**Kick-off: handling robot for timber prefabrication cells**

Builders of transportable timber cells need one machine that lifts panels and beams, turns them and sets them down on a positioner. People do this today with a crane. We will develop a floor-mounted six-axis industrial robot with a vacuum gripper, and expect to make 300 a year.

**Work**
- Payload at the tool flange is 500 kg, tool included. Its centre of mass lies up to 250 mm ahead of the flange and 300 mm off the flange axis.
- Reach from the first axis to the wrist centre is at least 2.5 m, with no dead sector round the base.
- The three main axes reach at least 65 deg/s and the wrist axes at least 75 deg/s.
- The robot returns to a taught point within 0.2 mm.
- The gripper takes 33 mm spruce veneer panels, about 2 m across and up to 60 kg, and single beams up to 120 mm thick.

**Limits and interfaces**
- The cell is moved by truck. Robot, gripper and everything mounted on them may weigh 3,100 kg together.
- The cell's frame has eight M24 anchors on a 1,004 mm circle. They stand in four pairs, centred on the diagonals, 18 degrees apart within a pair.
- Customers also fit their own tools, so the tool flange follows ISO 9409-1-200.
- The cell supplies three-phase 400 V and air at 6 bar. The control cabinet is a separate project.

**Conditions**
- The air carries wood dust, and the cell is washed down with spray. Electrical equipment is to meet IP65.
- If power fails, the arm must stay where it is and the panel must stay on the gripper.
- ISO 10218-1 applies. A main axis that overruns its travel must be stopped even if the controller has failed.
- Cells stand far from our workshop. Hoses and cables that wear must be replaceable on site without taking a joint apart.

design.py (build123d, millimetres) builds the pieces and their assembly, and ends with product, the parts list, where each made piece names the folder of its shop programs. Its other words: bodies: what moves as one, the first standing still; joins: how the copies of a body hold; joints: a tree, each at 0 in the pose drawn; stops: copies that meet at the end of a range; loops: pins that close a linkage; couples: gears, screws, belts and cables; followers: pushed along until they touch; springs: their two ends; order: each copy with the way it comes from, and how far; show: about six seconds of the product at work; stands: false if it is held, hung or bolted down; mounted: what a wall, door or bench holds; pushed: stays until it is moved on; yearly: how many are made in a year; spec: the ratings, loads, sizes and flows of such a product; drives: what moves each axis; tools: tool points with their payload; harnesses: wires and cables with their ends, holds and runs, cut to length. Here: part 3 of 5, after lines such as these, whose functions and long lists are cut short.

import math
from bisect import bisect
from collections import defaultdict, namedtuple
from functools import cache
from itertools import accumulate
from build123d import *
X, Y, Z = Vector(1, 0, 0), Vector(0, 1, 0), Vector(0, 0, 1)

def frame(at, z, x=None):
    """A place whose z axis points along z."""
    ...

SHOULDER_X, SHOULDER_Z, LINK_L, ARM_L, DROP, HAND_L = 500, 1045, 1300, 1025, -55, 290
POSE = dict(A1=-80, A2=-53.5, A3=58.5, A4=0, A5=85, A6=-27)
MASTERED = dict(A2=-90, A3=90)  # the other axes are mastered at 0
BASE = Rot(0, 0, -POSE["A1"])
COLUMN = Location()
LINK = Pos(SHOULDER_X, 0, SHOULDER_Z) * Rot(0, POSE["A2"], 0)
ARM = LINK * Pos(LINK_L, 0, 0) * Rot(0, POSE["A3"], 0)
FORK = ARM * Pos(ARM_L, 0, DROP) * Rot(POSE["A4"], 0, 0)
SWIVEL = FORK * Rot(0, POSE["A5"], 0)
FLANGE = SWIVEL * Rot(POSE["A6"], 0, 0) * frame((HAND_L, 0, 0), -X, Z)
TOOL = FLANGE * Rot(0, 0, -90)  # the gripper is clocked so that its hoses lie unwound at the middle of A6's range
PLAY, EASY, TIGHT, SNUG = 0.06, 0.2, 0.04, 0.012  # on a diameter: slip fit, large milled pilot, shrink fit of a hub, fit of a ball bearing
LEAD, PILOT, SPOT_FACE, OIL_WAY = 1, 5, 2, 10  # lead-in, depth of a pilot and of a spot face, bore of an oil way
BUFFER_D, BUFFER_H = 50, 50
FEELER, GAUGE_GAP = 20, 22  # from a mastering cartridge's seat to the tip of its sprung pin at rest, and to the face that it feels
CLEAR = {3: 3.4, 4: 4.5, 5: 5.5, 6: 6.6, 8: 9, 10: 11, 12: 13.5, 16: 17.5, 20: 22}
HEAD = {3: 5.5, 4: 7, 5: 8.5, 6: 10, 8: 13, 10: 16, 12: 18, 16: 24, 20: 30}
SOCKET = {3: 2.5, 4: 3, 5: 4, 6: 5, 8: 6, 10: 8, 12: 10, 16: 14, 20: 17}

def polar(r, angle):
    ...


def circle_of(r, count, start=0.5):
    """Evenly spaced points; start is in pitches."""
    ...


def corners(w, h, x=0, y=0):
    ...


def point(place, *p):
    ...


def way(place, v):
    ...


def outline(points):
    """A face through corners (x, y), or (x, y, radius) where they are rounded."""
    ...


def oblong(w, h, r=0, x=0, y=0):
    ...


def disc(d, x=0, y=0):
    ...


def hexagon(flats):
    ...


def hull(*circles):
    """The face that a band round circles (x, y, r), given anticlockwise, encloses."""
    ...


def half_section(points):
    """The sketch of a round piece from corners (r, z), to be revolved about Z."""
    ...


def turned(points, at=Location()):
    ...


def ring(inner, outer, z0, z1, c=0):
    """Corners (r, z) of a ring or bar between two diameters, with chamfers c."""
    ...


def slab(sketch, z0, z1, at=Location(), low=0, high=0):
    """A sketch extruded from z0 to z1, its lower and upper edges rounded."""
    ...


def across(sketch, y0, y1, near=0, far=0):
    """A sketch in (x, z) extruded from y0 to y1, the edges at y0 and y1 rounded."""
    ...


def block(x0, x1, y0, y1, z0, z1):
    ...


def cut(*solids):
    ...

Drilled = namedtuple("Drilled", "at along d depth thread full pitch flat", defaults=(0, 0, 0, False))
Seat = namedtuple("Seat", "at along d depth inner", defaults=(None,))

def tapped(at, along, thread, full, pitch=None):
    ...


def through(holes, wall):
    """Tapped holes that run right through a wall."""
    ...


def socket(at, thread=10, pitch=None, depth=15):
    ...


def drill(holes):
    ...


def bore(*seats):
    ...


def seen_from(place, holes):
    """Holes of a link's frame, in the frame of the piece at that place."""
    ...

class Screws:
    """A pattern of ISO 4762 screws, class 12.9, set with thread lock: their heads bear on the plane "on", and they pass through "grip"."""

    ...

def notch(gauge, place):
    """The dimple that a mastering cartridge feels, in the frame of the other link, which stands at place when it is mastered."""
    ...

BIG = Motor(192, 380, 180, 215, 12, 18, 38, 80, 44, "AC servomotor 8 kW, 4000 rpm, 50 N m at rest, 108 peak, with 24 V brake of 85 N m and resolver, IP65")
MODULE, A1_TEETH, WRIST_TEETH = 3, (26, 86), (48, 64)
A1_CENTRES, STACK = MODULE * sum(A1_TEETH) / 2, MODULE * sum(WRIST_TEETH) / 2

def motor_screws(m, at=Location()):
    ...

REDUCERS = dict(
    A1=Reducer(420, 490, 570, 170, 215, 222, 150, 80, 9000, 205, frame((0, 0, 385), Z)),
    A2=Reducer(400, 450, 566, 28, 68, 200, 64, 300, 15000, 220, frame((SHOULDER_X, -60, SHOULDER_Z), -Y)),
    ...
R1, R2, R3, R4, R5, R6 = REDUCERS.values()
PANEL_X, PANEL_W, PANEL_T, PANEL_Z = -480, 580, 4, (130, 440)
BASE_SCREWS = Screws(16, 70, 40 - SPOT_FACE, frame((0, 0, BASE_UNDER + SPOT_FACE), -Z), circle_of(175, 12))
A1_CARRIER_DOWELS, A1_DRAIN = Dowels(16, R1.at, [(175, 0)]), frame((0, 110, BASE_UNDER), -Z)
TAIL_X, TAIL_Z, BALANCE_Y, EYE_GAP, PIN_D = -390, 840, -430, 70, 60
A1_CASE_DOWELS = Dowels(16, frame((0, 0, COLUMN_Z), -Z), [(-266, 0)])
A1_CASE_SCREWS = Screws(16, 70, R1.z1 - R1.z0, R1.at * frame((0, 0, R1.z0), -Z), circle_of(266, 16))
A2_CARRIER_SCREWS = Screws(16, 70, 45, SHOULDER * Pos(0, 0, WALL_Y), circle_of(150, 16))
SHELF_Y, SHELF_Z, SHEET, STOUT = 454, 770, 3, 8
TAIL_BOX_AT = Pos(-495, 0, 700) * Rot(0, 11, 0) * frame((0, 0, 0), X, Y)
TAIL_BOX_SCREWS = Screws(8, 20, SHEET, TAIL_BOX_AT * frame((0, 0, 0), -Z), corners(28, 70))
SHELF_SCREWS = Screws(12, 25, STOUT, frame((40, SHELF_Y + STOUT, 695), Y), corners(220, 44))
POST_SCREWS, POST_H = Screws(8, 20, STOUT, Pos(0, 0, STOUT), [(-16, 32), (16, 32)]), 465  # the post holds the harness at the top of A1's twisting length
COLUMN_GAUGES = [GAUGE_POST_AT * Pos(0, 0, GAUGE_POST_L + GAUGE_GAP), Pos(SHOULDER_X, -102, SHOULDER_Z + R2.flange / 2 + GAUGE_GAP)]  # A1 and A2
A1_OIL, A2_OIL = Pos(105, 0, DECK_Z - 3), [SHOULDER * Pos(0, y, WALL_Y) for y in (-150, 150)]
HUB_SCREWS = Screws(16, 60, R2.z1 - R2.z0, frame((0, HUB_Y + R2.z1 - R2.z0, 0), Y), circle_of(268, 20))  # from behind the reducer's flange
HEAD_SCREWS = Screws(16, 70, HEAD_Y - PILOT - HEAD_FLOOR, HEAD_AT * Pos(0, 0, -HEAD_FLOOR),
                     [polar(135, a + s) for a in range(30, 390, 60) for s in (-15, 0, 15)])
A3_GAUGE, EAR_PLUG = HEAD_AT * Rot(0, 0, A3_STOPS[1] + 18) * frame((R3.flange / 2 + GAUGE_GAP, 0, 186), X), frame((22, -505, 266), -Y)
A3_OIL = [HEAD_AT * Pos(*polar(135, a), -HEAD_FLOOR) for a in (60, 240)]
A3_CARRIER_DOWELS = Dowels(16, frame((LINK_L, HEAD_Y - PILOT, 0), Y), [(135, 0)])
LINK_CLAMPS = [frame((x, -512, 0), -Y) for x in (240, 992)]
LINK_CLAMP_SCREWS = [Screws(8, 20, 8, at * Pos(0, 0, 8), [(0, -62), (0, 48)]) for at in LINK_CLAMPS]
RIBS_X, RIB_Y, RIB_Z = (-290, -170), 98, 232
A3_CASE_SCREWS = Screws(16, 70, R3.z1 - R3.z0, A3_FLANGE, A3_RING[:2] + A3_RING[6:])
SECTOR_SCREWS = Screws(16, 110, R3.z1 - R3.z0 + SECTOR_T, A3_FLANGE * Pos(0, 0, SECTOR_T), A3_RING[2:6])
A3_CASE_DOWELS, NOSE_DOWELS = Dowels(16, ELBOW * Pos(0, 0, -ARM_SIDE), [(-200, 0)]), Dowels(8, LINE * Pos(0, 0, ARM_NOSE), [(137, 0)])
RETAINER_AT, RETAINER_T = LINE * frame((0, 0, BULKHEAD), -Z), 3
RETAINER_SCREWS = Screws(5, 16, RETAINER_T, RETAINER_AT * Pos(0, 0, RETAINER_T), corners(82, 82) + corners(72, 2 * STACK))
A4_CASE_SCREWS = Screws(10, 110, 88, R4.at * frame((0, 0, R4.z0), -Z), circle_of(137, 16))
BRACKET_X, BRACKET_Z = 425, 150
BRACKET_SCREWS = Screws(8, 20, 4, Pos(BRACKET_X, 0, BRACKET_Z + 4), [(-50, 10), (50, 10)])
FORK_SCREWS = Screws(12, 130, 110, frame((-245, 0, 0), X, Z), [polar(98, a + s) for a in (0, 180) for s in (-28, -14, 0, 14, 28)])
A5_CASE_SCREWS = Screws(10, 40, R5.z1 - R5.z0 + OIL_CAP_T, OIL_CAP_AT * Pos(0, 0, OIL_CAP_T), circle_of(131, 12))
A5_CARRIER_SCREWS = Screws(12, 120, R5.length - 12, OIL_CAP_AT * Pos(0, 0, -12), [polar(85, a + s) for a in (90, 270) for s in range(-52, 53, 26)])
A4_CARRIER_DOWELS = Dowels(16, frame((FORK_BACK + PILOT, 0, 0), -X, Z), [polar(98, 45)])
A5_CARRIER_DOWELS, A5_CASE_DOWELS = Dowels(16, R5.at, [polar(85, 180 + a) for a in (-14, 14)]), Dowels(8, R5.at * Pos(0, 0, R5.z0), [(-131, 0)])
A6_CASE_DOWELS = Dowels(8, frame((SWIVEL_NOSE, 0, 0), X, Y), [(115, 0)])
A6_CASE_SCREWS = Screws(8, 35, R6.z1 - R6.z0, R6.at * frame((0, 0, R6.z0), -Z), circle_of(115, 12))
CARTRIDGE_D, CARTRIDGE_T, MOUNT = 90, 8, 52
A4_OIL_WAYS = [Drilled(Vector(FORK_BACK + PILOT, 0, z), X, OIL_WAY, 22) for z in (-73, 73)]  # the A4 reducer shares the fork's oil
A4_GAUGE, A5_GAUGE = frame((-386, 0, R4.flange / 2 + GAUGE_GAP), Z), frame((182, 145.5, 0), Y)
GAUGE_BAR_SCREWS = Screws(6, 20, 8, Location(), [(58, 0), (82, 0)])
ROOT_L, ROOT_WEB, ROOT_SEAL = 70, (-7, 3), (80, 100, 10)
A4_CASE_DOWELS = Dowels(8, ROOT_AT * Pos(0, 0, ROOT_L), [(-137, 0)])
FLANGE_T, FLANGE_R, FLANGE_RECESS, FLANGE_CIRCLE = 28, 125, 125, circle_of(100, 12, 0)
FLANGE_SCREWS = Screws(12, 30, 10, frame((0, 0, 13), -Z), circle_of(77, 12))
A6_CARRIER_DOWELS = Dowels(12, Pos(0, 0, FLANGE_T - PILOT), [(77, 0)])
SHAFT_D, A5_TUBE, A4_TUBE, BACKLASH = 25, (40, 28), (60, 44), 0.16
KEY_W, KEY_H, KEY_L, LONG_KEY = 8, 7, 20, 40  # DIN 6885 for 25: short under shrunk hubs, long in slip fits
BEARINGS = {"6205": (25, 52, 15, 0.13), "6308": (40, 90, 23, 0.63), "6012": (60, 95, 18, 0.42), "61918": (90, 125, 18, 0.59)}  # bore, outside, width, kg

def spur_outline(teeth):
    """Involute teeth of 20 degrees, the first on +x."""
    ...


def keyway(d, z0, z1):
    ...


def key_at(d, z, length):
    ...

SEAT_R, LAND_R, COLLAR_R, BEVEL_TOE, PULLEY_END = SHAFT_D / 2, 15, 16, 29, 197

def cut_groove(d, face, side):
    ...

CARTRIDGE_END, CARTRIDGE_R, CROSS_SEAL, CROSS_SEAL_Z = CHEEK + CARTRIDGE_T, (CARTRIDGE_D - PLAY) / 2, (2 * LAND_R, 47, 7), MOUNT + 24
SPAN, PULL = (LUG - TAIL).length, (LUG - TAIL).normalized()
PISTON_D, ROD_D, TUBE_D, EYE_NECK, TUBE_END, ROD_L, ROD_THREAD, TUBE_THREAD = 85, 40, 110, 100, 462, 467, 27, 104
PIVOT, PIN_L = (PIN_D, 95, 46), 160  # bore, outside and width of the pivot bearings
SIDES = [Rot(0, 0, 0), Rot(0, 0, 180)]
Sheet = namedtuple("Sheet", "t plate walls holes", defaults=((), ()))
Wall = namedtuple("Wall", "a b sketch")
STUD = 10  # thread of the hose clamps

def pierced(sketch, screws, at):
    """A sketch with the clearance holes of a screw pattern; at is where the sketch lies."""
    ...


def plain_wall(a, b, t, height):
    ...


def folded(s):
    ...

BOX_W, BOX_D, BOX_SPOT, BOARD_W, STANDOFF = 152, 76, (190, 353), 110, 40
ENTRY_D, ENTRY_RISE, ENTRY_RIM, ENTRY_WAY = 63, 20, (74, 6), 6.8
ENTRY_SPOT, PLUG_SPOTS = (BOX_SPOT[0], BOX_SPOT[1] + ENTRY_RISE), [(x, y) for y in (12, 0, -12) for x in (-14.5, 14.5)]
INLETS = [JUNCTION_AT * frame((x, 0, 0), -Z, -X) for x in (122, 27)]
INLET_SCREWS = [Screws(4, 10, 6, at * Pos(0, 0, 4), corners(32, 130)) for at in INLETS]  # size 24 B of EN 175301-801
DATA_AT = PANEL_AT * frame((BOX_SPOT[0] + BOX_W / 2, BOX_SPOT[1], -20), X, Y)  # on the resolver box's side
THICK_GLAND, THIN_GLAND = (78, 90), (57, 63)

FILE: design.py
CLAMPS = {"Conduit clamp": (78, 112, 34, 60), "Hose clamp": (70, 112, 34, 60), "Harness clamp": (57, 76, 24, 75), "Cable clamp": (36, 52, 20, 34),
          "Leaning clamp": (70, 112, 34, 86), "Mast ring": (98, 160, 42, 84), "Hand ring": (57, 150, 42, 84)}
CLAMP_LEANS = {"Leaning clamp": 24, "Hand ring": 14}  # hose and conduit lie in loops toward the far side, which are long enough for the wrist
TAIL_BOX_Y, TAIL_BOX_H, TAIL_GLANDS = (-313, 60), 128, [(-40, 60), (-14, 156)]  # glands and the side's corners: up the back wall, and ahead of it
TAIL_SIDE = [(-129, 54, 4), (-125, 103, 8), (-62, 163, 30), (-32, 215, 10), (2, 224, 10), (22, 205, 10), (32, 124, 150), (64, 37, 4)]
TAIL_CORNERS = corners(TAIL_BOX_Y[1] - TAIL_BOX_Y[0] - 4 * SHEET, TAIL_BOX_H, sum(TAIL_BOX_Y) / 2)
TAIL_SIDE_AT = TAIL_BOX_AT * frame((TAIL_BOX_Y[0], 0, 0), -X, Z)  # x ahead, y up
TAIL_SPARES = Screws(4, 10, 0, TAIL_SIDE_AT, [(50, 46), (122, 22), (196, 12), (92, -112)])  # for bonding leads and tie mounts
TAIL_BOX = Sheet(SHEET, pierced(outline(TAIL_CORNERS), TAIL_BOX_SCREWS, TAIL_BOX_AT), [
    Wall(TAIL_CORNERS[3], TAIL_CORNERS[0], outline([(0, 6), (TAIL_BOX_H, 6), *((TAIL_BOX_H / 2 - up, v, r) for up, v, r in TAIL_SIDE)])
         - [disc(g[1] + 0.6, TAIL_BOX_H / 2 - up, v) for g, (up, v) in zip((THICK_GLAND, THIN_GLAND), TAIL_GLANDS)]),
    plain_wall(*TAIL_CORNERS[1:3], SHEET, 36), plain_wall(*TAIL_CORNERS[2:], SHEET, 62)], seen_from(TAIL_BOX_AT, through(TAIL_SPARES.taps, SHEET)))


def make_tail_box():
    return folded(TAIL_BOX)


SHELF_AT = frame((40, SHELF_Y + 2 * STOUT, SHELF_Z), -Z)
BLOWER_AT = Pos(10, 720, SHELF_Z)
BLOWER_SCREWS = Screws(10, 20, STOUT, BLOWER_AT * frame((0, 0, -STOUT), -Z), corners(380, 300))
BLOWER_SHELF = Sheet(STOUT, pierced(outline([(-260, 0), (-260, -466, 20), (260, -466, 20), (260, 0)]), BLOWER_SCREWS, SHELF_AT), [
    Wall((260, 0), (-260, 0), pierced(outline([(0, 16), (520, 16), (520, 60), (400, 122), (120, 122), (0, 60)]), SHELF_SCREWS, SHELF_AT * frame((260, 0, 0), Y, -X)))])


def make_blower_shelf():
    return folded(BLOWER_SHELF)


CLAMP_POST = Sheet(STOUT, pierced(outline([(-30, 4), (30, 4), (30, 46, 8), (-30, 46, 8)]), POST_SCREWS, Location()),
                   [Wall((-30, 4), (30, 4), outline([(0, 16), (60, 16), (60, POST_H + 20, 12), (0, POST_H + 20, 12)]))], [tapped((0, -12, POST_H), Y, STUD, 11)])
STAY_STUDS = (frame((0, -4, 131), Y), frame((0, -12, 201), -Y))
HOSE_STAY = CLAMP_POST._replace(walls=[Wall((-30, 4), (30, 4), outline([(0, 16), (60, 16), (46, 218, 10), (14, 218, 10)]))],
                                holes=[tapped(at.position, -way(at, Z), STUD, 11) for at in STAY_STUDS])


def make_clamp_post():
    return folded(CLAMP_POST)


def make_hose_stay():
    return folded(HOSE_STAY)


BAR_STUDS, CLAMP_TURNS = (-14, 112), [(8, 8), (8, -12)]  # each ring is set toward its loop
CLAMP_BAR = Sheet(8, pierced(oblong(34, 210, 8, 0, 27), LINK_CLAMP_SCREWS[0], LINK_CLAMPS[0]), holes=[tapped((0, y, 8), -Z, STUD, 11) for y in BAR_STUDS])


def make_clamp_bar():
    return folded(CLAMP_BAR)


GAUGE_BAR = Sheet(GAUGE_BAR_SCREWS.grip, pierced(oblong(102, 24, 6, 40), GAUGE_BAR_SCREWS, Location()), holes=[tapped((0, 0, GAUGE_BAR_SCREWS.grip), -Z, 10, 11)])


def make_gauge_bar():
    return folded(GAUGE_BAR)


# It holds the outer rings of the three bearings in the arm's bulkhead, whose aluminium lets go of them when warm
RETAINER_HALF = [(46, -STACK - 36, 14), (46, -80, 20), (58, -56, 20), (58, 56, 20), (46, 80, 20), (46, STACK + 36, 14)]
BEARING_RETAINER = Sheet(RETAINER_T, pierced(outline(RETAINER_HALF + [(-x, -y, r) for x, y, r in RETAINER_HALF]), RETAINER_SCREWS, RETAINER_AT)
                         - [disc(86), disc(45, 0, STACK), disc(45, 0, -STACK)])


def make_bearing_retainer():
    return folded(BEARING_RETAINER)


ARM_BRACKET_AT, ARM_GLANDS = Pos(BRACKET_X, -26, BRACKET_Z), [(32, 96), (-62, 104)]
BRACKET_SPARES = Screws(4, 10, 0, ARM_BRACKET_AT * frame((0, -8, 26), -Y), [(x, 0) for x in (-48, -16, 16, 48)])  # for bonding leads and tie mounts
ARM_BRACKET = Sheet(4, pierced(outline([(-64, 0), (64, 0), (64, 50, 10), (-64, 50, 10)]), BRACKET_SCREWS, ARM_BRACKET_AT), [
    Wall((-64, 0), (64, 0), outline([(0, 8), (128, 8), (128, 20), (150, 80, 40), (150, 150, 45), (-38, 146, 35), (-38, 76, 20), (0, 40, 20)])
         - [disc(g[1] + 0.6, x + 64, z) for g, (x, z) in zip((THICK_GLAND, THIN_GLAND), ARM_GLANDS)])], seen_from(ARM_BRACKET_AT, through(BRACKET_SPARES.taps, 4)))


def make_arm_bracket():
    return folded(ARM_BRACKET)


# The tool conduit's reserve lies in the tray as a loop round a sheave. Two springs on greased rods push the sheave's slider back:
# the conduit is drawn in with 16 to 42 N, and pays out twice the slider's travel
TRAY_Z, TRAY_X, TRAY_Y, TRAY_HOLES_Y, TRAY_HOLE_Z, ROD_Z = 322, (-265, 330), (-70, 360), (-5, 265), 66, 17
TRAY_AT, RAIL_AT = Pos(0, 0, TRAY_Z), frame((0, 0, TRAY_Z), -Z)
TRAY_SCREWS = Screws(8, 16, SHEET + 5, TRAY_AT * Pos(0, 0, SHEET), corners(400, 84, -20, 9))
GUIDE_ROD_D, GUIDE_ROD_L, GUIDE_RODS, SLEEVE, SLIDER_T, SLIDER_L = 16, 710, [(-50, 0), (50, 0)], (17, 25, 100), 8, 230
# Each spring bears on a shoulder near the rear of its sleeve, and is centred by the sleeve's spigot
SPRING_SEAT, SPIGOT_D = 30, 22
SPRING_WIRE, SPRING_D, SPRING_COILS, SPRING_FREE, SPRING_FITTED = 1.6, 26, 84, 970, GUIDE_ROD_L - SPRING_SEAT
GUIDE_SLEEVE = [*ring(*SLEEVE[:2], 0, SPRING_SEAT)[:3], (SPIGOT_D / 2, SPRING_SEAT), (SPIGOT_D / 2, SLEEVE[2] - 4), (SPIGOT_D / 2 - LEAD, SLEEVE[2]), (SLEEVE[0] / 2, SLEEVE[2])]

SLIDE_AT = TRAY_AT * frame((TRAY_X[1] + SHEET - GUIDE_ROD_L, sum(TRAY_HOLES_Y) / 2, ROD_Z), X, Y)  # between the rods, at their rear ends
SLIDER_AT, SLIDER_TRAVEL, SLIDER_HALF = SLIDE_AT * frame((0, -SLIDER_T / 2, 0), Y, Z), GUIDE_ROD_L - SLIDER_L, GUIDE_RODS[1][0] - SLEEVE[1] / 2
GUIDE_ROD_SCREWS = [Screws(6, 16, SHEET, SLIDE_AT * frame((0, 0, z), Z * side, X * side), GUIDE_RODS) for z, side in ((-SHEET, -1), (GUIDE_ROD_L + SHEET, 1))]
GUIDE_ROD_HOLES = seen_from(SLIDE_AT * Pos(GUIDE_RODS[0]), [GUIDE_ROD_SCREWS[0].taps[1], GUIDE_ROD_SCREWS[1].taps[0]])
SHEAVE_AT, SHEAVE_MID = Pos(SLEEVE[2], 0, SLIDER_T), TRAY_HOLE_Z - ROD_Z - SLIDER_T / 2
SLIDER_SIDE = [(0, -SLIDER_HALF, 0), (SPRING_SEAT - 4, -SLIDER_HALF, 0), (SPRING_SEAT + 30, -20, 10), (SLIDER_L, -20, 5)]
SLIDER = Sheet(SLIDER_T, outline(SLIDER_SIDE + [(x, -y, r) for x, y, r in SLIDER_SIDE[::-1]]), holes=through([socket(SHEAVE_AT, STUD)], SLIDER_T))
ROD_BRACKET_AT = SLIDE_AT * frame((0, SHEET - ROD_Z, -2 * SHEET), Y, Z)
ROD_BRACKET = Sheet(SHEET, oblong(30, 124, 0, -15), [Wall((0, -62), (0, 62), pierced(
    outline([(0, 6), (124, 6), (124, 23, 5), (0, 23, 5)]), GUIDE_ROD_SCREWS[0], ROD_BRACKET_AT * frame((0, -62, 0), X, Y)))])
RAIL_X, RAIL_SIDE = (-420, 220), [(0, 10), (640, 10), (640, 50), (330, 75), (290, 108), (-30, 108, 8), (-30, 70), (0, 50)]
RAIL_CORNERS = corners(RAIL_X[1] - RAIL_X[0], 2 * RIB_Y - 10, sum(RAIL_X) / 2)
RAIL_HOLES = [(x - RAIL_X[0], TRAY_Z - RIB_Z) for x in RIBS_X] + [(13, 28), (2, 66), (140, 38)]  # the last three are spare
RETRACTOR_RAIL = Sheet(5, pierced(outline(RAIL_CORNERS), TRAY_SCREWS, RAIL_AT), [
    Wall(*RAIL_CORNERS[:2], outline(RAIL_SIDE) - [disc(CLEAR[10], u, v) for u, v in RAIL_HOLES]),
    Wall(*RAIL_CORNERS[2:], outline([(640 - u, *rest) for u, *rest in RAIL_SIDE[::-1]]) - [disc(CLEAR[10], 640 - u, v) for u, v in RAIL_HOLES])])
TRAY_W = TRAY_Y[1] - TRAY_Y[0]
TRAY_CORNERS = corners(TRAY_X[1] - TRAY_X[0], TRAY_W, sum(TRAY_X) / 2, sum(TRAY_Y) / 2)
LID_AT, LID_W = TRAY_AT * Pos(sum(TRAY_X) / 2, sum(TRAY_Y) / 2, 140) * Rot(0, 2.2, 0) * Rot(180, 0, 0), TRAY_W + 2 * SHEET
LID_CORNERS = corners(590, LID_W)
LID_SPOTS = {1: (-230, 50), -1: (60, 230)}  # the far wall is cut down at the rear, where the loop swells as it is pushed in
LID_SCREWS = [Screws(8, 16, 2 * SHEET, LID_AT * frame((0, s * (LID_W / 2 + 2 * SHEET), 22), Y * s), [(x, 0) for x in LID_SPOTS[s]]) for s in (1, -1)]
# The near front corner is left open, so that the conduit runs off the sheave toward either side of the forearm without a kink.
MOUTH = [(110, TRAY_Y[0]), (TRAY_X[1], 62)]
FRONT_W, TRAY_REAR = TRAY_Y[1] - MOUTH[1][1], TRAY_X[1] - GUIDE_ROD_L - 40
RETRACTOR_TRAY = Sheet(SHEET, pierced(outline([TRAY_CORNERS[0], MOUTH[0], (200, TRAY_Y[0], 60), MOUTH[1], *TRAY_CORNERS[2:], (TRAY_REAR, 240, 20), (TRAY_REAR, 20, 20)]), TRAY_SCREWS, TRAY_AT), [
    Wall(TRAY_CORNERS[0], MOUTH[0], outline([(0, 6), (375, 6), (375, 130, 6), (0, 145, 6)])),
    Wall(*TRAY_CORNERS[2:], outline([(0, 6), (595, 6), (595, 18), (300, 18, 20), (270, 132, 6), (0, 122)])),
    Wall(MOUTH[1], TRAY_CORNERS[2], pierced(outline([(0, 6), (FRONT_W, 6), (FRONT_W, 122), (140, 122, 20), (110, 30, 20), (0, 30, 10)]), GUIDE_ROD_SCREWS[1], TRAY_AT * frame(MOUTH[1], X, Y))
         - disc(THIN_GLAND[1] + 0.6, TRAY_HOLES_Y[1] - MOUTH[1][1], TRAY_HOLE_Z))],
    seen_from(TRAY_AT, LID_SCREWS[0].clear + LID_SCREWS[1].clear))
LID_SIDES = [oblong(590, 30, 0, 295, 21) - [disc(CLEAR[8], 295 - s * x, 22) for x in LID_SPOTS[s]] for s in (-1, 1)]
RETRACTOR_LID = Sheet(SHEET, outline(LID_CORNERS), [Wall(*LID_CORNERS[:2], LID_SIDES[0]), Wall(*LID_CORNERS[2:], LID_SIDES[1])])


def make_slider():
    return folded(SLIDER)


def make_rod_bracket():
    return folded(ROD_BRACKET)


def make_guide_rod():
    with BuildPart() as rod:
        extrude(disc(GUIDE_ROD_D), GUIDE_ROD_L, Z)
        drill(GUIDE_ROD_HOLES)
    return rod.part


def make_guide_sleeve():
    with BuildPart() as sleeve:
        revolve(half_section(GUIDE_SLEEVE), Axis.Z)
    return sleeve.part


def make_return_spring():
    with BuildPart() as spring:
        extrude(disc(SPRING_D) - disc(SPRING_D - 2 * SPRING_WIRE), SPRING_FITTED, Z)
    return spring.part


def make_retractor_lid():
    return folded(RETRACTOR_LID)


def make_retractor_rail():
    return folded(RETRACTOR_RAIL)


def make_retractor_tray():
    return folded(RETRACTOR_TRAY)


# ---------------------------------------------------------------- gripper; z = 0 on the tool flange, +z toward the wrist
ADAPTER, PROFILE, PROFILE_X, PROFILE_Y = (400, 220, 25), 80, 140, (-390, 720)
BAR, BAR_X, BAR_Y, FOAM_T, HOSE_X = (940, 220, 70), 80, 310, 20, 470
BAR_TOP, SPIGOT_R, SPIGOT_H = -ADAPTER[2] - PROFILE, (FLANGE_RECESS - PLAY) / 2, 4
ADAPTER_SCREWS = Screws(12, 45, ADAPTER[2], frame((0, 0, -ADAPTER[2]), -Z), FLANGE_CIRCLE[1::2])
PROFILE_SCREWS = Screws(10, 100, PROFILE, frame((0, 0, BAR_TOP), -Z), corners(2 * PROFILE_X, 160))
MAST_AT, MAST_H = frame((HOSE_X - CLAMPS["Mast ring"][3] - 16, 0, 0), Z, Y), 385
MAST_SCREWS = Screws(10, 25, 8, Pos(0, 0, 8), [(178, -18), (178, 18)])
MAST = Sheet(8, pierced(outline([(-35, 0), (35, 0), (35, 226, 8), (-35, 226, 8)]), MAST_SCREWS, MAST_AT),
             [Wall((-35, 0), (35, 0), outline([(0, 16), (70, 16), (70, MAST_H + 40, 20), (0, MAST_H + 40, 20)]))], [tapped((0, -16, MAST_H), Y, STUD, 11)])
DOWEL_HOLE = Drilled(point(TOOL.inverse() * FLANGE, *FLANGE_CIRCLE[1]), -Z, 12, ADAPTER[2] + 2)
ADAPTER_HOLES = [*ADAPTER_SCREWS.clear, *through(PROFILE_SCREWS.taps + MAST_SCREWS.taps, ADAPTER[2])]
VALVE_AT = Pos(0, 500, -ADAPTER[2])
VALVE_SCREWS = Screws(8, 20, 6, VALVE_AT * Pos(0, 0, 6), corners(2 * PROFILE_X, 60))
BLOW_AT = Pos(0, -245, -ADAPTER[2])
BLOW_SCREWS = Screws(8, 20, 6, BLOW_AT * Pos(0, 0, 6), corners(2 * PROFILE_X, 50))
# The hand bracket stands on two nuts in the profile's inner slot, and holds the tool conduit's ring clear of the fork as A6 turns.
HAND_POST_AT, HAND_POST_H, HAND_SLOPE = frame((38, 315, -ADAPTER[2]), Z, -Y), 370, 78
HAND_POST_SCREWS = Screws(8, 20, STOUT, Pos(0, 0, STOUT), corners(64, 0, 0, PROFILE_X - 20 - HAND_POST_AT.position.X)[:2])
HAND_RING_AT = frame((0, -4, HAND_POST_H), Y, (polar(1, HAND_SLOPE)[0], 0, polar(1, HAND_SLOPE)[1]))
HAND_BRACKET = Sheet(STOUT, pierced(outline([(-50, 4), (50, 4), (50, 98, 8), (-50, 98, 8)]), HAND_POST_SCREWS, Location()), [
    Wall((-50, 4), (50, 4), outline([(0, 16), (100, 16), (100, HAND_POST_H + 10, 20), (60, HAND_POST_H + 36, 20), (20, HAND_POST_H + 24, 20), (20, 120, 60)])
         - [disc(16, 76, v) for v in (225, 290)])], through([socket(HAND_RING_AT, STUD)], STOUT))
BEAM_GRIPPERS = [Pos(x, 660, -ADAPTER[2]) for x in (PROFILE_X, -PROFILE_X)]
BEAM_SCREWS = Screws(8, 20, 6, Pos(0, 0, 6), [(0, -30), (0, 20)])
PROFILES = [frame((x, 0, BAR_TOP + PROFILE / 2), Y) for x in (PROFILE_X, -PROFILE_X)]
PROFILE_HOLES = seen_from(PROFILES[0], [h for h in PROFILE_SCREWS.clear + VALVE_SCREWS.taps + BLOW_SCREWS.taps if h.at.X > 0]
                          + seen_from(BEAM_GRIPPERS[0].inverse(), BEAM_SCREWS.taps))
GUSSETS = [Pos(x, y, BAR_TOP) * side * Pos(PROFILE / 2, 0, 0) for y in (BAR_Y, -BAR_Y) for x in (PROFILE_X, -PROFILE_X) for side in SIDES]
GUSSET_SCREWS = [Screws(8, 20, 8, Pos(0, 0, 8), [(58, 0)]), Screws(8, 20, 8, frame((8, 0, 60), X), [(0, 0)])]


def make_mast():
    return folded(MAST)


def make_hand_bracket():
    return folded(HAND_BRACKET)


def make_adapter_plate():
    with BuildPart() as plate:
        extrude(oblong(*ADAPTER[:2]), ADAPTER[2], -Z)
        revolve(half_section([(0, 0), (SPIGOT_R, 0), (SPIGOT_R, SPIGOT_H - LEAD), (SPIGOT_R - LEAD, SPIGOT_H), (0, SPIGOT_H)]), Axis.Z)
        drill([*ADAPTER_HOLES, DOWEL_HOLE])
    return plate.part


def profile_section():
    """80 x 80 with two 8 mm T-slots a side."""
    h = PROFILE / 2
    slot = [(-4.1, 0), (-4.1, 4.5), (-10, 4.5), (-10, 7), (-4.5, 12.5), (4.5, 12.5), (10, 7), (10, 4.5), (4.1, 4.5), (4.1, 0)]
    side = [(-h, -h, 4), *((x + u, v - h, 0) for x in (-20, 20) for u, v in slot)]
    rim = [(x * c - y * s, x * s + y * c, r) for c, s in ((1, 0), (0, 1), (-1, 0), (0, -1)) for x, y, r in side]
    return outline(rim) - [oblong(28, 28, 6), *(disc(6.8, *p) for p in corners(40, 40))]


def make_frame_profile():
    with BuildPart() as profile:
        extrude(Pos(0, 0, PROFILE_Y[0]) * profile_section(), PROFILE_Y[1] - PROFILE_Y[0], Z)
        drill(PROFILE_HOLES)
    return profile.part


# ---------------------------------------------------------------- bought parts
LIP, SQUEEZE = 2.6, 1.6  # by how much shaft seals and hydraulic seals are drawn into what they press on, on a diameter
ELBOW_SEAL, NECK_SEAL, TUBE_SEAL, KNUCKLE_SEAL = (R3.hollow, 72, 8), (A5_TUBE[0], 52, 7), (SHAFT_D, 32, 4), (CARTRIDGE_D, 115, 9)  # bore, outside, width


def make_round(profile, holes=()):
    with BuildPart() as piece:
        revolve(half_section(profile), Axis.Z)
        if holes:
            drill(holes)
    return piece.part


def make_screw(size, length):
    r, head = size / 2, HEAD[size] / 2
    with BuildPart() as screw:
        revolve(half_section([(0, -length), (r - 0.5, -length), (r, 0.5 - length), (r, 0), (head, 0), (head, 0.9 * size), (head - 0.09 * size, size), (0, size)]), Axis.Z)
        cut(slab(hexagon(SOCKET[size]), 0.45 * size, size))
    return screw.part


def make_dowel(d, length):
    return make_round(ring(0, d + SNUG, 0, length, d / 10))


def make_shaft_seal(d, outside, width):
    return make_round(ring(d - 0.13 * (outside - d), outside, 0, width, 0.5))


def make_needle_bearing(d, outside, width):
    return make_round(ring(d + PLAY, outside + 2 * SNUG, 0, width))


def make_inner_ring(name):
    d, outside, width, _ = BEARINGS[name]
    return make_round(ring(d - SNUG, d + 0.32 * (outside - d), 0, width))


def make_outer_ring(name):
    d, outside, width, _ = BEARINGS[name]
    return make_round(ring(d + 0.32 * (outside - d) + PLAY, outside + SNUG, 0, width, 0.3))


def motor_sockets(m):
    """The mouths of the power and the resolver socket."""
    return [Vector(m.square / 2 + 30, y, 85 - m.length) for y in (-26, 26)]


def make_motor_case(m):
    h, n, back = m.square / 2, m.circle / 2 / math.sqrt(2) - HEAD[m.screw] / 2 - 4, -m.length
    quarter = [(h, -n, 3), (h, n, 3), (n, n, 10)]
    fluted = outline([(x * c - y * s, x * s + y * c, r) for c, s in ((1, 0), (0, 1), (-1, 0), (0, -1)) for x, y, r in quarter])
    with BuildPart() as case:
        extrude(oblong(m.square, m.square) & disc(m.circle + 34), m.flange, -Z)
        add(slab(fluted, back, -m.flange, low=2))
        extrude(disc(m.pilot - PLAY), 4, Z)
        for z in (back + 62, -m.flange - 22):  # seams of the end shields
            cut(slab(oblong(300, 300) - oblong(m.square - 4, m.square - 4), z, z + 3))
        for side in (1, -1):
            for x in (-n + 12, n - 12):
                cut(slab(disc(6, x, side * h), back + 75, -m.flange - 32))
        cut(*(slab(oblong(16, 28, 2, -h, y), back + 56, back + 71) for y in (-n, n)))  # notches of the rear shield
        add(slab(disc(0.46 * m.square), back - 20, back, low=4))
        for mouth, d in zip(motor_sockets(m), (41 if m is BIG else 27, 21)):
            add(slab(oblong(d, d, 5), -31, d / 2, frame(mouth - Z * 42, X)))
            add(slab(disc(d - 1), -42, 0, Pos(mouth)))
        r, room = (m.shaft + PLAY) / 2, n + 8
        revolve(half_section([(0, 5), (r, 5), (r, -8), (r + 16, -8), (r + 16, -26), (room, -26), (room, back + 100), (r + 16, back + 100), (r + 16, back + 82),
                              (room - 6, back + 82), (room - 6, back + 40), (30, back + 40), (30, back + 10), (0, back + 10)]), Axis.Z, mode=Mode.SUBTRACT)
        drill(motor_screws(m).clear)
    return case.part


def motor_insides(m):
    """Profiles of stator, bearing, brake and resolver"""
    room, back, d = m.circle / math.sqrt(2) - HEAD[m.screw] + 8, -m.length, m.shaft + PLAY
    return dict(stator=ring(0.6 * room, room, back + 104, -30), bearing=ring(d, d + 32, -26, -8, 0.5),
                brake=ring(d + 2, room - 12, back + 40, back + 78), resolver=ring(d + 1, 60, back + 14, back + 36))


def make_motor_rotor(m):
    r, drum, back = m.shaft / 2, motor_insides(m)["stator"][0][0] - 1, -m.length
    with BuildPart() as rotor:
        revolve(half_section([(0, back + 12), (r, back + 12), (r, back + 100.1), (r + 4, back + 100.1), (r + 4, back + 112), (drum, back + 112), (drum, -38), (r + 4, -38),
                              (r + 4, -26.1), (r, -26.1), (r, m.shaft_l - 1), (r - 1, m.shaft_l), (0, m.shaft_l)]), Axis.Z)
        add(key_at(m.shaft, m.shaft_l / 2 + 2, m.shaft_l - 10))
    return rotor.part


def reducer_insides(r):
    """Where the main bearings lie: their two radii, their width and both places."""
    width = round(r.length / 6)
    return r.carrier / 2 - 3, r.carrier / 2 + 9, width, (18, r.length - 8 - width)


def reducer_holes(axis):
    """The holes of a reducer's case and of its carrier: screws, dowels, mastering dimple and oil ways."""
    r = REDUCERS[axis]
    case, carrier, link, ports = dict(
        A1=(A1_CASE_SCREWS.clear + A1_CASE_DOWELS.slip, BASE_SCREWS.taps + A1_CARRIER_DOWELS.slip, BASE, [A1_DRAIN.position]),
        A2=(seen_from(LINK.inverse(), [*HUB_SCREWS.clear, notch(COLUMN_GAUGES[1], LINK * Rot(0, MASTERED["A2"] - POSE["A2"], 0))]),
            A2_CARRIER_SCREWS.taps, COLUMN, [at.position for at in A2_OIL]),
        A3=([*A3_CASE_SCREWS.clear, *SECTOR_SCREWS.clear, *A3_CASE_DOWELS.slip, notch(A3_GAUGE, Pos(LINK_L, 0, 0) * Rot(0, MASTERED["A3"], 0))],
            HEAD_SCREWS.taps + A3_CARRIER_DOWELS.slip, ARM.inverse() * LINK, [at.position for at in A3_OIL]),
        A4=([*A4_CASE_SCREWS.clear, *A4_CASE_DOWELS.slip, notch(A4_GAUGE, Pos(-ARM_L, 0, -DROP))],
            FORK_SCREWS.taps + A4_CARRIER_DOWELS.slip, ARM.inverse() * FORK, [h.at for h in A4_OIL_WAYS]),
        A5=(A5_CASE_SCREWS.clear + A5_CASE_DOWELS.slip, A5_CARRIER_SCREWS.sunk(12) + A5_CARRIER_DOWELS.slip, FORK.inverse() * SWIVEL, [Z * 50, Z * -50]),
        A6=(A6_CASE_SCREWS.clear + A6_CASE_DOWELS.slip, FLANGE_SCREWS.taps + A6_CARRIER_DOWELS.slip, SWIVEL.inverse() * FLANGE, []))[axis]
    ways = [Drilled(Vector(p.X, p.Y), Z, OIL_WAY, r.length) for p in (point(r.at.inverse() * link, port) for port in ports)]
    return seen_from(r.at, case), seen_from(link.inverse() * r.at, carrier) + ways


def make_reducer_case(axis):
    r = REDUCERS[axis]
    inner, outer, width, (a, b) = reducer_insides(r)
    with BuildPart() as case:
        revolve(half_section(ring(2 * outer, r.body - PLAY, 8, r.length, 0.5)), Axis.Z)
        revolve(half_section(ring(2 * outer + 2, r.flange, r.z0, r.z1, 1)), Axis.Z)
        revolve(half_section(ring(2 * inner + 6, 2 * outer + 2, a + width, b)), Axis.Z)  # pin ring
        if axis in ("A2", "A3"):  # oil cover
            hole, top = (0, r.length + 6) if axis == "A2" else (ELBOW_SEAL[1] / 2, r.length + 1 + ELBOW_SEAL[2])
            revolve(half_section([(hole, r.length + 1), (outer, r.length + 1), (outer, r.length - 1), (outer + 12, r.length - 1), (outer + 12, top), (hole, top)]), Axis.Z)
        drill(reducer_holes(axis)[0])
    return case.part


def make_reducer_carrier(axis):
    r = REDUCERS[axis]
    inner, _, width, (a, b) = reducer_insides(r)
    rim, hole, inner, b = (r.carrier - PLAY) / 2, (r.hollow + PLAY) / 2, inner - PLAY / 2, b + width
    return make_round([(hole, 0), (rim - 1, 0), (rim, 1), (rim, a), (inner, a), (inner, b), (rim, b), (rim, r.length), (hole, r.length), (hole, r.length - 20),
                       (hole + 6, r.length - 20), (hole + 6, r.length - 36), (hole, r.length - 36)], reducer_holes(axis)[1])


def make_main_bearing(axis):
    inner, outer, width, _ = reducer_insides(REDUCERS[axis])
    return make_round(ring(2 * inner, 2 * outer, 0, width, 0.5))


def make_output_seal(axis):
    r = REDUCERS[axis]
    return make_round(ring(r.carrier - LIP, 2 * reducer_insides(r)[1], 9, 16, 0.5))


def make_reducer_input(axis):
    """The sun gear with its shank or socket."""
    r = REDUCERS[axis]
    inner, z0, z1 = dict(A1=(120, 10, 273), A2=(0, -30, 200), A3=(0, 10, 218), A4=(44, 8, 105), A5=(0, 8, 113), A6=(0, 8, 94))[axis]
    with BuildPart() as gear:
        revolve(half_section(ring(inner, r.hollow, z0, z1, 0.5)), Axis.Z)
        revolve(half_section(ring(r.hollow - 2, r.hollow + 11, r.length - 35.9, r.length - 20.1)), Axis.Z)
        if axis == "A1":
            extrude(Pos(0, 0, z1) * (spur_outline(A1_TEETH[1]) - disc(inner + 4)), 36, -Z)
        elif axis in ("A3", "A5"):
            d, end = (BIG.shaft, 368) if axis == "A3" else (SHAFT_D, 146)
            revolve(half_section(ring(0, d, z1 - 2, end, 1)), Axis.Z)
            add(key_at(d, end - 18, 32) if axis == "A3" else key_at(d, end - 15, KEY_L))
            if axis == "A5":
                cut_groove(d, end - 4, 1)
        else:
            d, a, b = dict(A2=(BIG.shaft, z0, 37), A4=(A4_TUBE[0], 62, 122), A6=(SHAFT_D, 45, z1))[axis]
            if axis == "A4":
                revolve(half_section(ring(inner, ROOT_SEAL[0], z1 - 4, b, 1.5)), Axis.Z)
                cut(slab(disc(NECK_SEAL[1]), z0, z0 + NECK_SEAL[2]))
            mouth = frame((0, 0, a), Z) if axis == "A2" else frame((0, 0, b), -Z)
            bore(Seat(mouth.position, way(mouth, Z), d + PLAY, b - a))
            keyway(d, a, b)
    return gear.part


BEVEL_TEETH, PULLEY_TEETH, PULLEY_D, BELT_Z = 32, 28, 70, (176, 196)


def make_mitre_gear(d):
    """Module 2.5; z = 0 is the apex of the cone."""
    flank = [(35.8, 4.05), (40, 2.68), (43.7, 1.15)]  # radius and half angle at the heel
    heel = [polar(r, k * 360 / BEVEL_TEETH + a) for k in range(BEVEL_TEETH) for r, a in [(r, -a) for r, a in flank] + flank[::-1]]
    with BuildPart() as gear:
        add(Solid.make_loft([Wire.make_polygon([Vector(*p, 40) * (z / 40) for p in heel]) for z in (BEVEL_TOE, 40)], ruled=True))
        revolve(half_section([(0, 40), (35, 40), (30, MOUNT - 2), (d / 2 + 4, MOUNT - 2), (d / 2 + 4, MOUNT), (0, MOUNT)]), Axis.Z)
        bore(Seat((0, 0, MOUNT), -Z, d - TIGHT, MOUNT))
        keyway(d, 0, MOUNT)
    return gear.part


def make_pulley():
    r, hole, a = PULLEY_D / 2, (SHAFT_D - TIGHT) / 2, BELT_Z[0]
    with BuildPart() as pulley:
        revolve(half_section([(hole, CARTRIDGE_END), (16.5, CARTRIDGE_END), (16.5, a - 3), (r + 4, a - 3), (r + 4, a - 1), (r, a - 1),
                              (r, PULLEY_END), (hole, PULLEY_END)]), Axis.Z)
        cut(*(slab(disc(5.2, *p), a - 1, PULLEY_END) for p in circle_of(r - 0.9, PULLEY_TEETH)))
        keyway(SHAFT_D, CARTRIDGE_END, PULLEY_END)
    return pulley.part


def make_belt(centres):
    """The back of a toothed belt; its teeth are left off"""
    with BuildPart() as belt:
        with BuildSketch(Plane.XY.offset(BELT_Z[0])), Locations((centres / 2, 0)):
            SlotCenterToCenter(centres, PULLEY_D + 5)
            SlotCenterToCenter(centres, PULLEY_D + 0.04, mode=Mode.SUBTRACT)
        extrude(amount=BELT_Z[1] - BELT_Z[0])
    return belt.part


def stud(thread, length):
    return [(0, -length), (thread / 2, -length), (thread / 2, 0)]


PIVOT_INNER = [(PIN_D / 2, -EYE_GAP / 2), (36, -EYE_GAP / 2), (36, -15), (40, -15), (40, 15), (36, 15), (36, EYE_GAP / 2), (PIN_D / 2, EYE_GAP / 2)]
PIVOT_OUTER = [(36.03, -23), *((PIVOT[1] / 2 + SNUG, z) for z in (-23, 23)), (36.03, 23), (36.03, 15.03), (40.03, 15.03), (40.03, -15.03), (36.03, -15.03)]
ACCUMULATOR = [*stud(18, 14), (22, 0), (22, 14), (85, 14, 62), (85, 143), (86.5, 145), (85, 147), (85, 284, 66), (17, 284), (17, 304, 3), (0, 304)]
GAUGE = [*stud(14, 12), (10, 0), (10, 22), (33, 22, 3), (33, 46), (35, 46), (35, 52, 1.5), (29, 52), (29, 49.5), (30, 49.5), (30, 48), (0, 48)]
BUFFER = [*stud(12, 16), (BUFFER_D / 2, 0), (BUFFER_D / 2, 4), (BUFFER_D / 2 - 1, BUFFER_H, 5), (0, BUFFER_H)]
FLAT_BUFFER = [*stud(8, 8), (20, 0), (19.5, 15, 2), (0, 15)]
ROLLER = [*stud(10, 12), (12, 0), (12, 13), (23, 13), (23, 15.5), (20, 15.5), (20, 36.5), (23, 36.5), (23, 39), (0, 39)]
EARTH_STUD = [*stud(10, 12), (9, 0), (9, 7), (3, 7), (3, 8.2), (5.5, 8.2), (5.5, 13), (3, 13), (3, 18), (0, 18)]
WINDOW_PLUG = [(0, 0), (33, 0), (33, -14), (39, -14), (41, -11), (41, 0), (45, 0), (44, 3), (0, 3)]
ENTRY_LIP = (ENTRY_D / 2 - 3, ENTRY_D / 2 + 1, -PANEL_T - 2)  # inner and outer radius, and the tip
CABLE_ENTRY = [(0, 0), (ENTRY_LIP[0], 0), (ENTRY_LIP[0], ENTRY_LIP[2]), (ENTRY_D / 2 - 1, ENTRY_LIP[2]), (ENTRY_D / 2 + 2, -PANEL_T), (ENTRY_LIP[1], -PANEL_T), (ENTRY_LIP[1], 0),
               (ENTRY_RIM[0] / 2, 0), (ENTRY_RIM[0] / 2, ENTRY_RIM[1], 2), (0, ENTRY_RIM[1])]
ENTRY_WAYS = [Drilled(Vector(*p, ENTRY_RIM[1]), -Z, ENTRY_WAY, ENTRY_RIM[1] + 3) for p in PLUG_SPOTS]
FOLDS, BELLOWS_NECK, STEADY_Z = (66, 67, 66, 54, 53, 52, 52, 51, 48, 36), (520, 537), 277


def make_bellows():
    z0, z1 = BELLOWS_NECK[1], SPAN - EYE_NECK - 12
    step = (z1 - z0) / len(FOLDS)
    folds = [p for k, r in enumerate(FOLDS) for p in ((r, z0 + (k + 0.5) * step), (min(FOLDS[k:k + 2]) - 13, z0 + (k + 1) * step))]
    outside = [(58, BELLOWS_NECK[0]), (58, z0), *folds, (23, z1 + 12)]
    with BuildPart() as bellows:
        revolve(half_section(outside + [(r - 3, z) for r, z in outside[:1:-1]] + [(53.5, z) for z in BELLOWS_NECK[::-1]]), Axis.Z)
        revolve(half_section(ring(44, 49, z1 + 3, z1 + 10)), Axis.Z)  # its ear clip on the rod
    return bellows.part


def make_band_clip(d):
    with BuildPart() as clip:
        extrude(disc(d + 2) - disc(d), 12, Z)
        add(across(oblong(11, 12, 3, d / 2 + 5.5, 6), -12, 12))
        add(across(Pos(d / 2 + 6, 6) * hexagon(7), -19, -12))
    return clip.part


STEADY_SCREWS = Screws(6, 16, 4, frame((0, -42, STEADY_Z), -Y), [(-56, 0), (56, 0)])


def make_steady_clamp():
    """A pipe clamp whose flanks steady the accumulators."""
    with BuildPart() as clamp:
        extrude(Pos(0, 0, STEADY_Z - 12) * (disc(TUBE_D + 4) + oblong(122, 84) - disc(TUBE_D)), 24, Z)
        drill(STEADY_SCREWS.clear + STEADY_SCREWS.taps)
    return clamp.part


def make_gauge_dial():
    with BuildPart() as dial:
        extrude(Pos(0, 0, 48) * disc(60), 1.5, Z)
        cut(*(Rot(0, 0, a) * block(21, 28, -0.5, 0.5, 49, 50) for a in range(-135, 136, 27)))
        add(slab(hull((0, 0, 3), (12, 20, 0.6)), 49.5, 50.5))
    return dial.part


def make_fitting(thread, flats, d, height, length=10):
    """A threaded fitting with a hexagon and a round top: plug, valve, cartridge or coupling."""
    with BuildPart() as fitting:
        revolve(half_section([*stud(thread, length), (d / 2, 0.1), (d / 2, height, 1), (0, height)]), Axis.Z)
        extrude(hexagon(flats), 7, Z)
    return fitting.part


def make_mastering_cartridge():
    with BuildPart() as cartridge:
        add(make_fitting(10, 17, 15, 16))
        add(slab(disc(4), -FEELER, 0, low=1.5))
    return cartridge.part


def ring_place(name):
    """The middle of a ring clamp; the hose runs along x."""
    return Pos(0, 0, CLAMPS[name][3]) * Rot(0, CLAMP_LEANS.get(name, 0), 0)


def make_ring_clamp(name):
    """A hinged ring on a stud; one that leans stands on a ball that is locked."""
    (inner, outer, width, high), at = CLAMPS[name], ring_place(name) * frame((0, 0, 0), X, Y)
    with BuildPart() as clamp:
        if name in CLAMP_LEANS:
            ball = point(at, 0, -outer / 2 - 2)
            revolve(half_section([*stud(STUD, 8), (0, 0)]), Axis.Z)
            add([slab(hull((0, 0, 15), (ball.X, 0, 15)), 0, 14, high=3), slab(disc(22, ball.X), 0, ball.Z), Pos(ball) * Solid.make_sphere(min(14, ball.Z - 1))])
        else:
            revolve(half_section([*stud(STUD, 8), (width / 2 - 1, 0), (width / 2 - 1, high - inner / 2 - 4), (0, high - inner / 2 - 4)]), Axis.Z)
        add(turned(ring(inner, outer, -width / 2, width / 2, 2), at))
        add(slab(oblong(12, 24, 4, outer / 2 - 1), 3 - width / 2, width / 2 - 3, at))  # latch
        add(slab(disc(12, 1 - outer / 2), 3 - width / 2, width / 2 - 3, at))  # hinge
    return clamp.part

def make_mast_ring(cap):
    """The half with the stud, or the cap that shuts it over the hose branch."""
    with BuildPart() as half:
        add(make_ring_clamp("Mast ring"))
        split(bisect_by=Plane.XY.offset(CLAMPS["Mast ring"][3]), keep=Keep.TOP if cap else Keep.BOTTOM)
    return half.part


def make_gland(inner, thread):
    return make_round([(inner / 2, -14), (thread / 2, -14), (thread / 2, 0), (thread / 2 + 7, 0), (thread / 2 + 7, 8), (thread / 2 + 3, 10), (thread / 2 + 2, 28, 3), (inner / 2, 28)])


ELBOW_BEND, ELBOW_R = 55, 50
ELBOW_MOUTH = Pos(ELBOW_R, 0, 6) * Rot(0, ELBOW_BEND, 0) * Pos(-ELBOW_R, 0, 0)


def make_elbow_gland(inner, thread):
    with BuildPart() as elbow:
        revolve(half_section([(inner / 2, -14), (thread / 2, -14), (thread / 2, 0), (thread / 2 + 5, 0), (thread / 2 + 5, 6), (inner / 2, 6)]), Axis.Z)
        revolve(Pos(0, 0, 6) * (disc(inner + 8) - disc(inner)), Axis((ELBOW_R, 0, 6), Y), ELBOW_BEND)
        revolve(ELBOW_MOUTH * half_section(ring(inner, inner + 8, 0, 20)), Axis(ELBOW_MOUTH.position, way(ELBOW_MOUTH, Z)))
    return elbow.part


def make_gland_nut(thread):
    with BuildPart() as nut:
        extrude(outline(circle_of(thread / 2 + 8, 8)) - disc(thread), 8, -Z)
    return nut.part


WELD_NUTS = {4: (9, 3.5), 8: (14, 6.5)}  # DIN 929: flats, height


def make_weld_nut(size):
    flats, height = WELD_NUTS[size]
    with BuildPart() as nut:
        extrude(hexagon(flats) - disc(size), height, -Z)
    return nut.part


def make_sheave():
    """Its stud, bearings and wheel are drawn as one"""
    groove = [(125, SHEAVE_MID - 31), (125, SHEAVE_MID - 24), (109, SHEAVE_MID, 29), (125, SHEAVE_MID + 24), (125, SHEAVE_MID + 31)]
    return make_round([*stud(STUD, 8), (18, 0), (18, SHEAVE_MID - 31), *groove, (96, SHEAVE_MID + 31), (92, SHEAVE_MID, 4), (24, SHEAVE_MID, 4),
                       (22, SHEAVE_MID + 31), (0, SHEAVE_MID + 31)])


def make_o_ring(inner, cord):
    with BuildPart() as seal:
        revolve(Plane.XZ * disc(cord, (inner + cord) / 2), Axis.Z)
    return seal.part


HOOD_W, HOOD_GLAND, LEVER_PINS = 52, Vector(0, -90, 80), frame((0, 0, 0), X, Y)
DATA_NOSE, DATA_PLUG_AT, DATA_GLAND = (16, 20), DATA_AT * Pos(0, 0, 10), Vector(-62, 0, 27)


def make_inlet():
    with BuildPart() as inlet:
        extrude(oblong(HOOD_W, 140, 4), 4, Z)
        extrude(oblong(HOOD_W, 120, 5), 28, Z)
        extrude(oblong(32, 104, 2), 8, -Z)
        add(slab(disc(10, 0, 18), -HOOD_W / 2 - 5, HOOD_W / 2 + 5, LEVER_PINS))
        drill(seen_from(INLETS[0], INLET_SCREWS[0].clear))
    return inlet.part


def make_hood():
    """A hood with its gland, and the central lever that locks it to the inlet's pins."""
    half = HOOD_W / 2
    with BuildPart() as hood:
        add(slab(outline([(-60, 28), (60, 28), (66, 72, 8), (50, 110, 6), (-44, 110, 6), (-60, 62, 8)]), -half, half, LEVER_PINS, 3, 3))
        add(slab(hexagon(40), -48, -18, frame(HOOD_GLAND, -Y)))
        add(slab(disc(36), -30, 0, frame(HOOD_GLAND, -Y), high=5))
        for y0, y1 in ((half + 1, half + 4), (-half - 4, -half - 1)):
            add([slab(hull((0, 44, 20), (-8, 56, 12)), y0, y1, LEVER_PINS), slab(hull((0, 58, 9), (86, 58, 6)), y0, y1, LEVER_PINS)])
        add([slab(disc(10, y, z), -half - 6, half + 6, LEVER_PINS) for y, z in ((0, 50), (86, 58))])
    return hood.part


def make_data_socket():
    with BuildPart() as connector:
        add(make_fitting(20, 24, *DATA_NOSE))
        cut(slab(disc(12), DATA_NOSE[1] - 9, DATA_NOSE[1]))
    return connector.part


def make_data_plug():
    """An angled plug whose coupling screw, M12x1 to IEC 61076-2-101, goes into the socket."""
    with BuildPart() as plug:
        revolve(half_section(ring(0, 28, 0, 16, 1)), Axis.Z)
        add(slab(oblong(58, 28, 6, -12), 14, 40, high=5))
        add([slab(hexagon(22), -22, -12, frame(DATA_GLAND, -X)), slab(disc(19), -12, 0, frame(DATA_GLAND, -X), high=4)])
        cut(slab(disc(DATA_NOSE[0]), 0, DATA_NOSE[1] - 10))
        add(slab(disc(12), 2, DATA_NOSE[1] - 10))
    return plug.part


def make_standoff():
    with BuildPart() as standoff:
        extrude(hexagon(5.5), STANDOFF, Z)
        extrude(disc(3), 6, -Z)
        cut(slab(disc(3), STANDOFF - 9, STANDOFF))
    return standoff.part


FILTER_SPOT = (-170, 60)  # the pump stands where the suction hose leads, behind the column
SUCTION = frame((FILTER_SPOT[0], FILTER_SPOT[1] - 290, 400), Y)


def make_blower():
    with BuildPart() as blower:
        add(slab(outline([(-205, 20, 8), (205, 20, 8), (205, 225, 12), (150, 262, 12), (-205, 262, 12)]), -255, 255, frame((0, 0, 0), X, Y), 6, 6))
        add([slab(disc(44, *p), 0, 22) for p in corners(380, 300)])
        cut(*(block(-256, -250, -170, 90, z, z + 9) for z in range(60, 230, 18)))  # louvres
        cut(*(across(oblong(70, 50, 6, x, z), 200, 206) for x in (-150, 0, 150) for z in (75, 165)))
        motor = frame((255, -10, 135), X, Y)
        add(turned([(0, 0), (105, 0), (105, 14), (84, 14), (84, 170), (98, 170), (98, 250, 22), (0, 250)], motor))
        add([motor * Rot(0, 0, a) * block(80, 97, -2, 2, 14, 170) for a in range(0, 360, 20)])
        cut(*(turned(ring(d, d + 14, 246, 251), motor) for d in (40, 72, 104, 136)))
        add(slab(oblong(60, 100, 8, 115), 40, 140, motor))
        drill(seen_from(BLOWER_AT, BLOWER_SCREWS.taps))
    return blower.part


def make_blower_filter():
    with BuildPart() as can:
        add(turned([(0, 262), (34, 262), (34, 300), (84, 300, 14), (84, 560), (90, 560), (90, 585, 8), (0, 585)], Pos(FILTER_SPOT)))
        add(turned([(0, 0), (30, 0), (30, 40), (40, 40), (40, 60), (32, 60), (32, 170), (40, 170), (40, 190), (30, 190), (30, 230), (0, 230)], SUCTION))
        add(slab(oblong(84, 84, 14), 75, 155, SUCTION))  # reversing valve
        add(slab(disc(44), 30, 85, Pos(point(SUCTION, 0, 0, 115)), high=5))
    return can.part


SWITCH_AT, SWITCH_H, NIPPLE_AT, NIPPLE_H, DIAL_AT = Pos(-20, 70), 45, Pos(-220, -88), 52, Pos(-275, -88)
BAR_TAPS = seen_from(Pos(0, BAR_Y, BAR_TOP), [h for at in GUSSETS[:4] for h in seen_from(at.inverse(), GUSSET_SCREWS[0].taps)])
BAR_TAPS += [socket(at, 14, 1.5, 24) for at in (SWITCH_AT, NIPPLE_AT, DIAL_AT)]


def make_vacuum_bar():
    length, width, high = BAR
    with BuildPart() as bar:
        add(slab(oblong(width, high, 4, 0, -high / 2) - oblong(width - 12, high - 30, 4, 0, -high / 2 - 9), 12 - length / 2, length / 2 - 12, frame((BAR_X, 0, 0), X, Y)))
        cut(*(block(-length, length, y - 3, y + 3, -19, -13) for y in (-width / 2, width / 2)))
        add(turned([(0, 0), (42, 0), (42, 8), (30, 8), (30, 30), (0, 30)], Pos(HOSE_X, 0)))
        cut(slab(disc(54, HOSE_X), -30, 30))
        add(block(HOSE_X - 28, HOSE_X + 28, -1, 1, 20, 30))  # guard across the port
        drill(BAR_TAPS)
    return bar.part


def make_bar_cap():
    with BuildPart() as cap:
        extrude(oblong(*BAR[1:], 4), 12, Z)
        cut(slab(oblong(46, 26, 3), 11, 12))
        add([slab(disc(9, *p), 12, 14) for p in corners(BAR[1] - 18, BAR[2] - 18)])
    return cap.part


def make_bar_foam():
    with BuildPart() as foam:
        extrude(oblong(*BAR[:2], 4), FOAM_T, -Z)
        with BuildSketch(), GridLocations(36, 1, 25, 1):
            SlotOverall(BAR[1] - 30, 14, rotation=90)
        extrude(amount=-FOAM_T, mode=Mode.SUBTRACT)
    return foam.part


BRANCH_MOUTHS = [frame((0, 0, -95), (0, side * 0.98, -0.2)) * Pos(0, 0, 85) for side in (1, -1)]
INLET_BEND, INLET_R = 23, 50
BRANCH_INLET = Pos(0, INLET_R, 30) * Rot(-INLET_BEND, 0, 0) * Pos(0, -INLET_R, 0)


def make_hose_branch():
    with BuildPart() as branch:
        for d, mode in ((64, Mode.ADD), (58, Mode.SUBTRACT)):
            add(turned([(0, -100 - d / 2), (d / 2, -100 - d / 2, 10), (d / 2, 30), (0, 30)]), mode=mode)
            revolve(Pos(0, 0, 30) * disc(d), Axis((0, INLET_R, 30), -X), INLET_BEND, mode=mode)
            for at in BRANCH_MOUTHS:
                add(slab(disc(d - 4), -80, 0, at), mode=mode)
            if mode == Mode.ADD:  # the ball on which it is set in the mast's ring
                add(Solid.make_sphere(CLAMPS["Mast ring"][0] / 2, angle1=-35, angle2=35))
        add([at * block(-29.5, 29.5, -1, 1, -10, 0) for at in (BRANCH_INLET, *BRANCH_MOUTHS)])  # guards across the ports
    return branch.part


def make_gusset():
    with BuildPart() as gusset:
        add(across(outline([(0, 0), (78, 0), (78, 10), (10, 78), (0, 78)]), -20, 20))
        cut(block(8, 80, -15, 15, 8, 80))
        drill([s.clear[0] for s in GUSSET_SCREWS])
    return gusset.part


def make_slot_nut():
    with BuildPart() as nut:
        add(across(outline([(-9, 0), (-9, -2), (-4, -7), (4, -7), (9, -2), (9, 0)]), -11, 11))
        cut(slab(disc(8), -8, 1))
    return nut.part


def make_valve_terminal():
    with BuildPart() as valves:
        extrude(oblong(2 * PROFILE_X + 40, 100, 6), 6, Z)
        add(slab(oblong(230, 100, 4), 6, 60))
        add([slab(oblong(18, 86, 2, x), 60, 92) for x in range(-88, 89, 22)])
        drill(seen_from(VALVE_AT, VALVE_SCREWS.clear))
    return valves.part
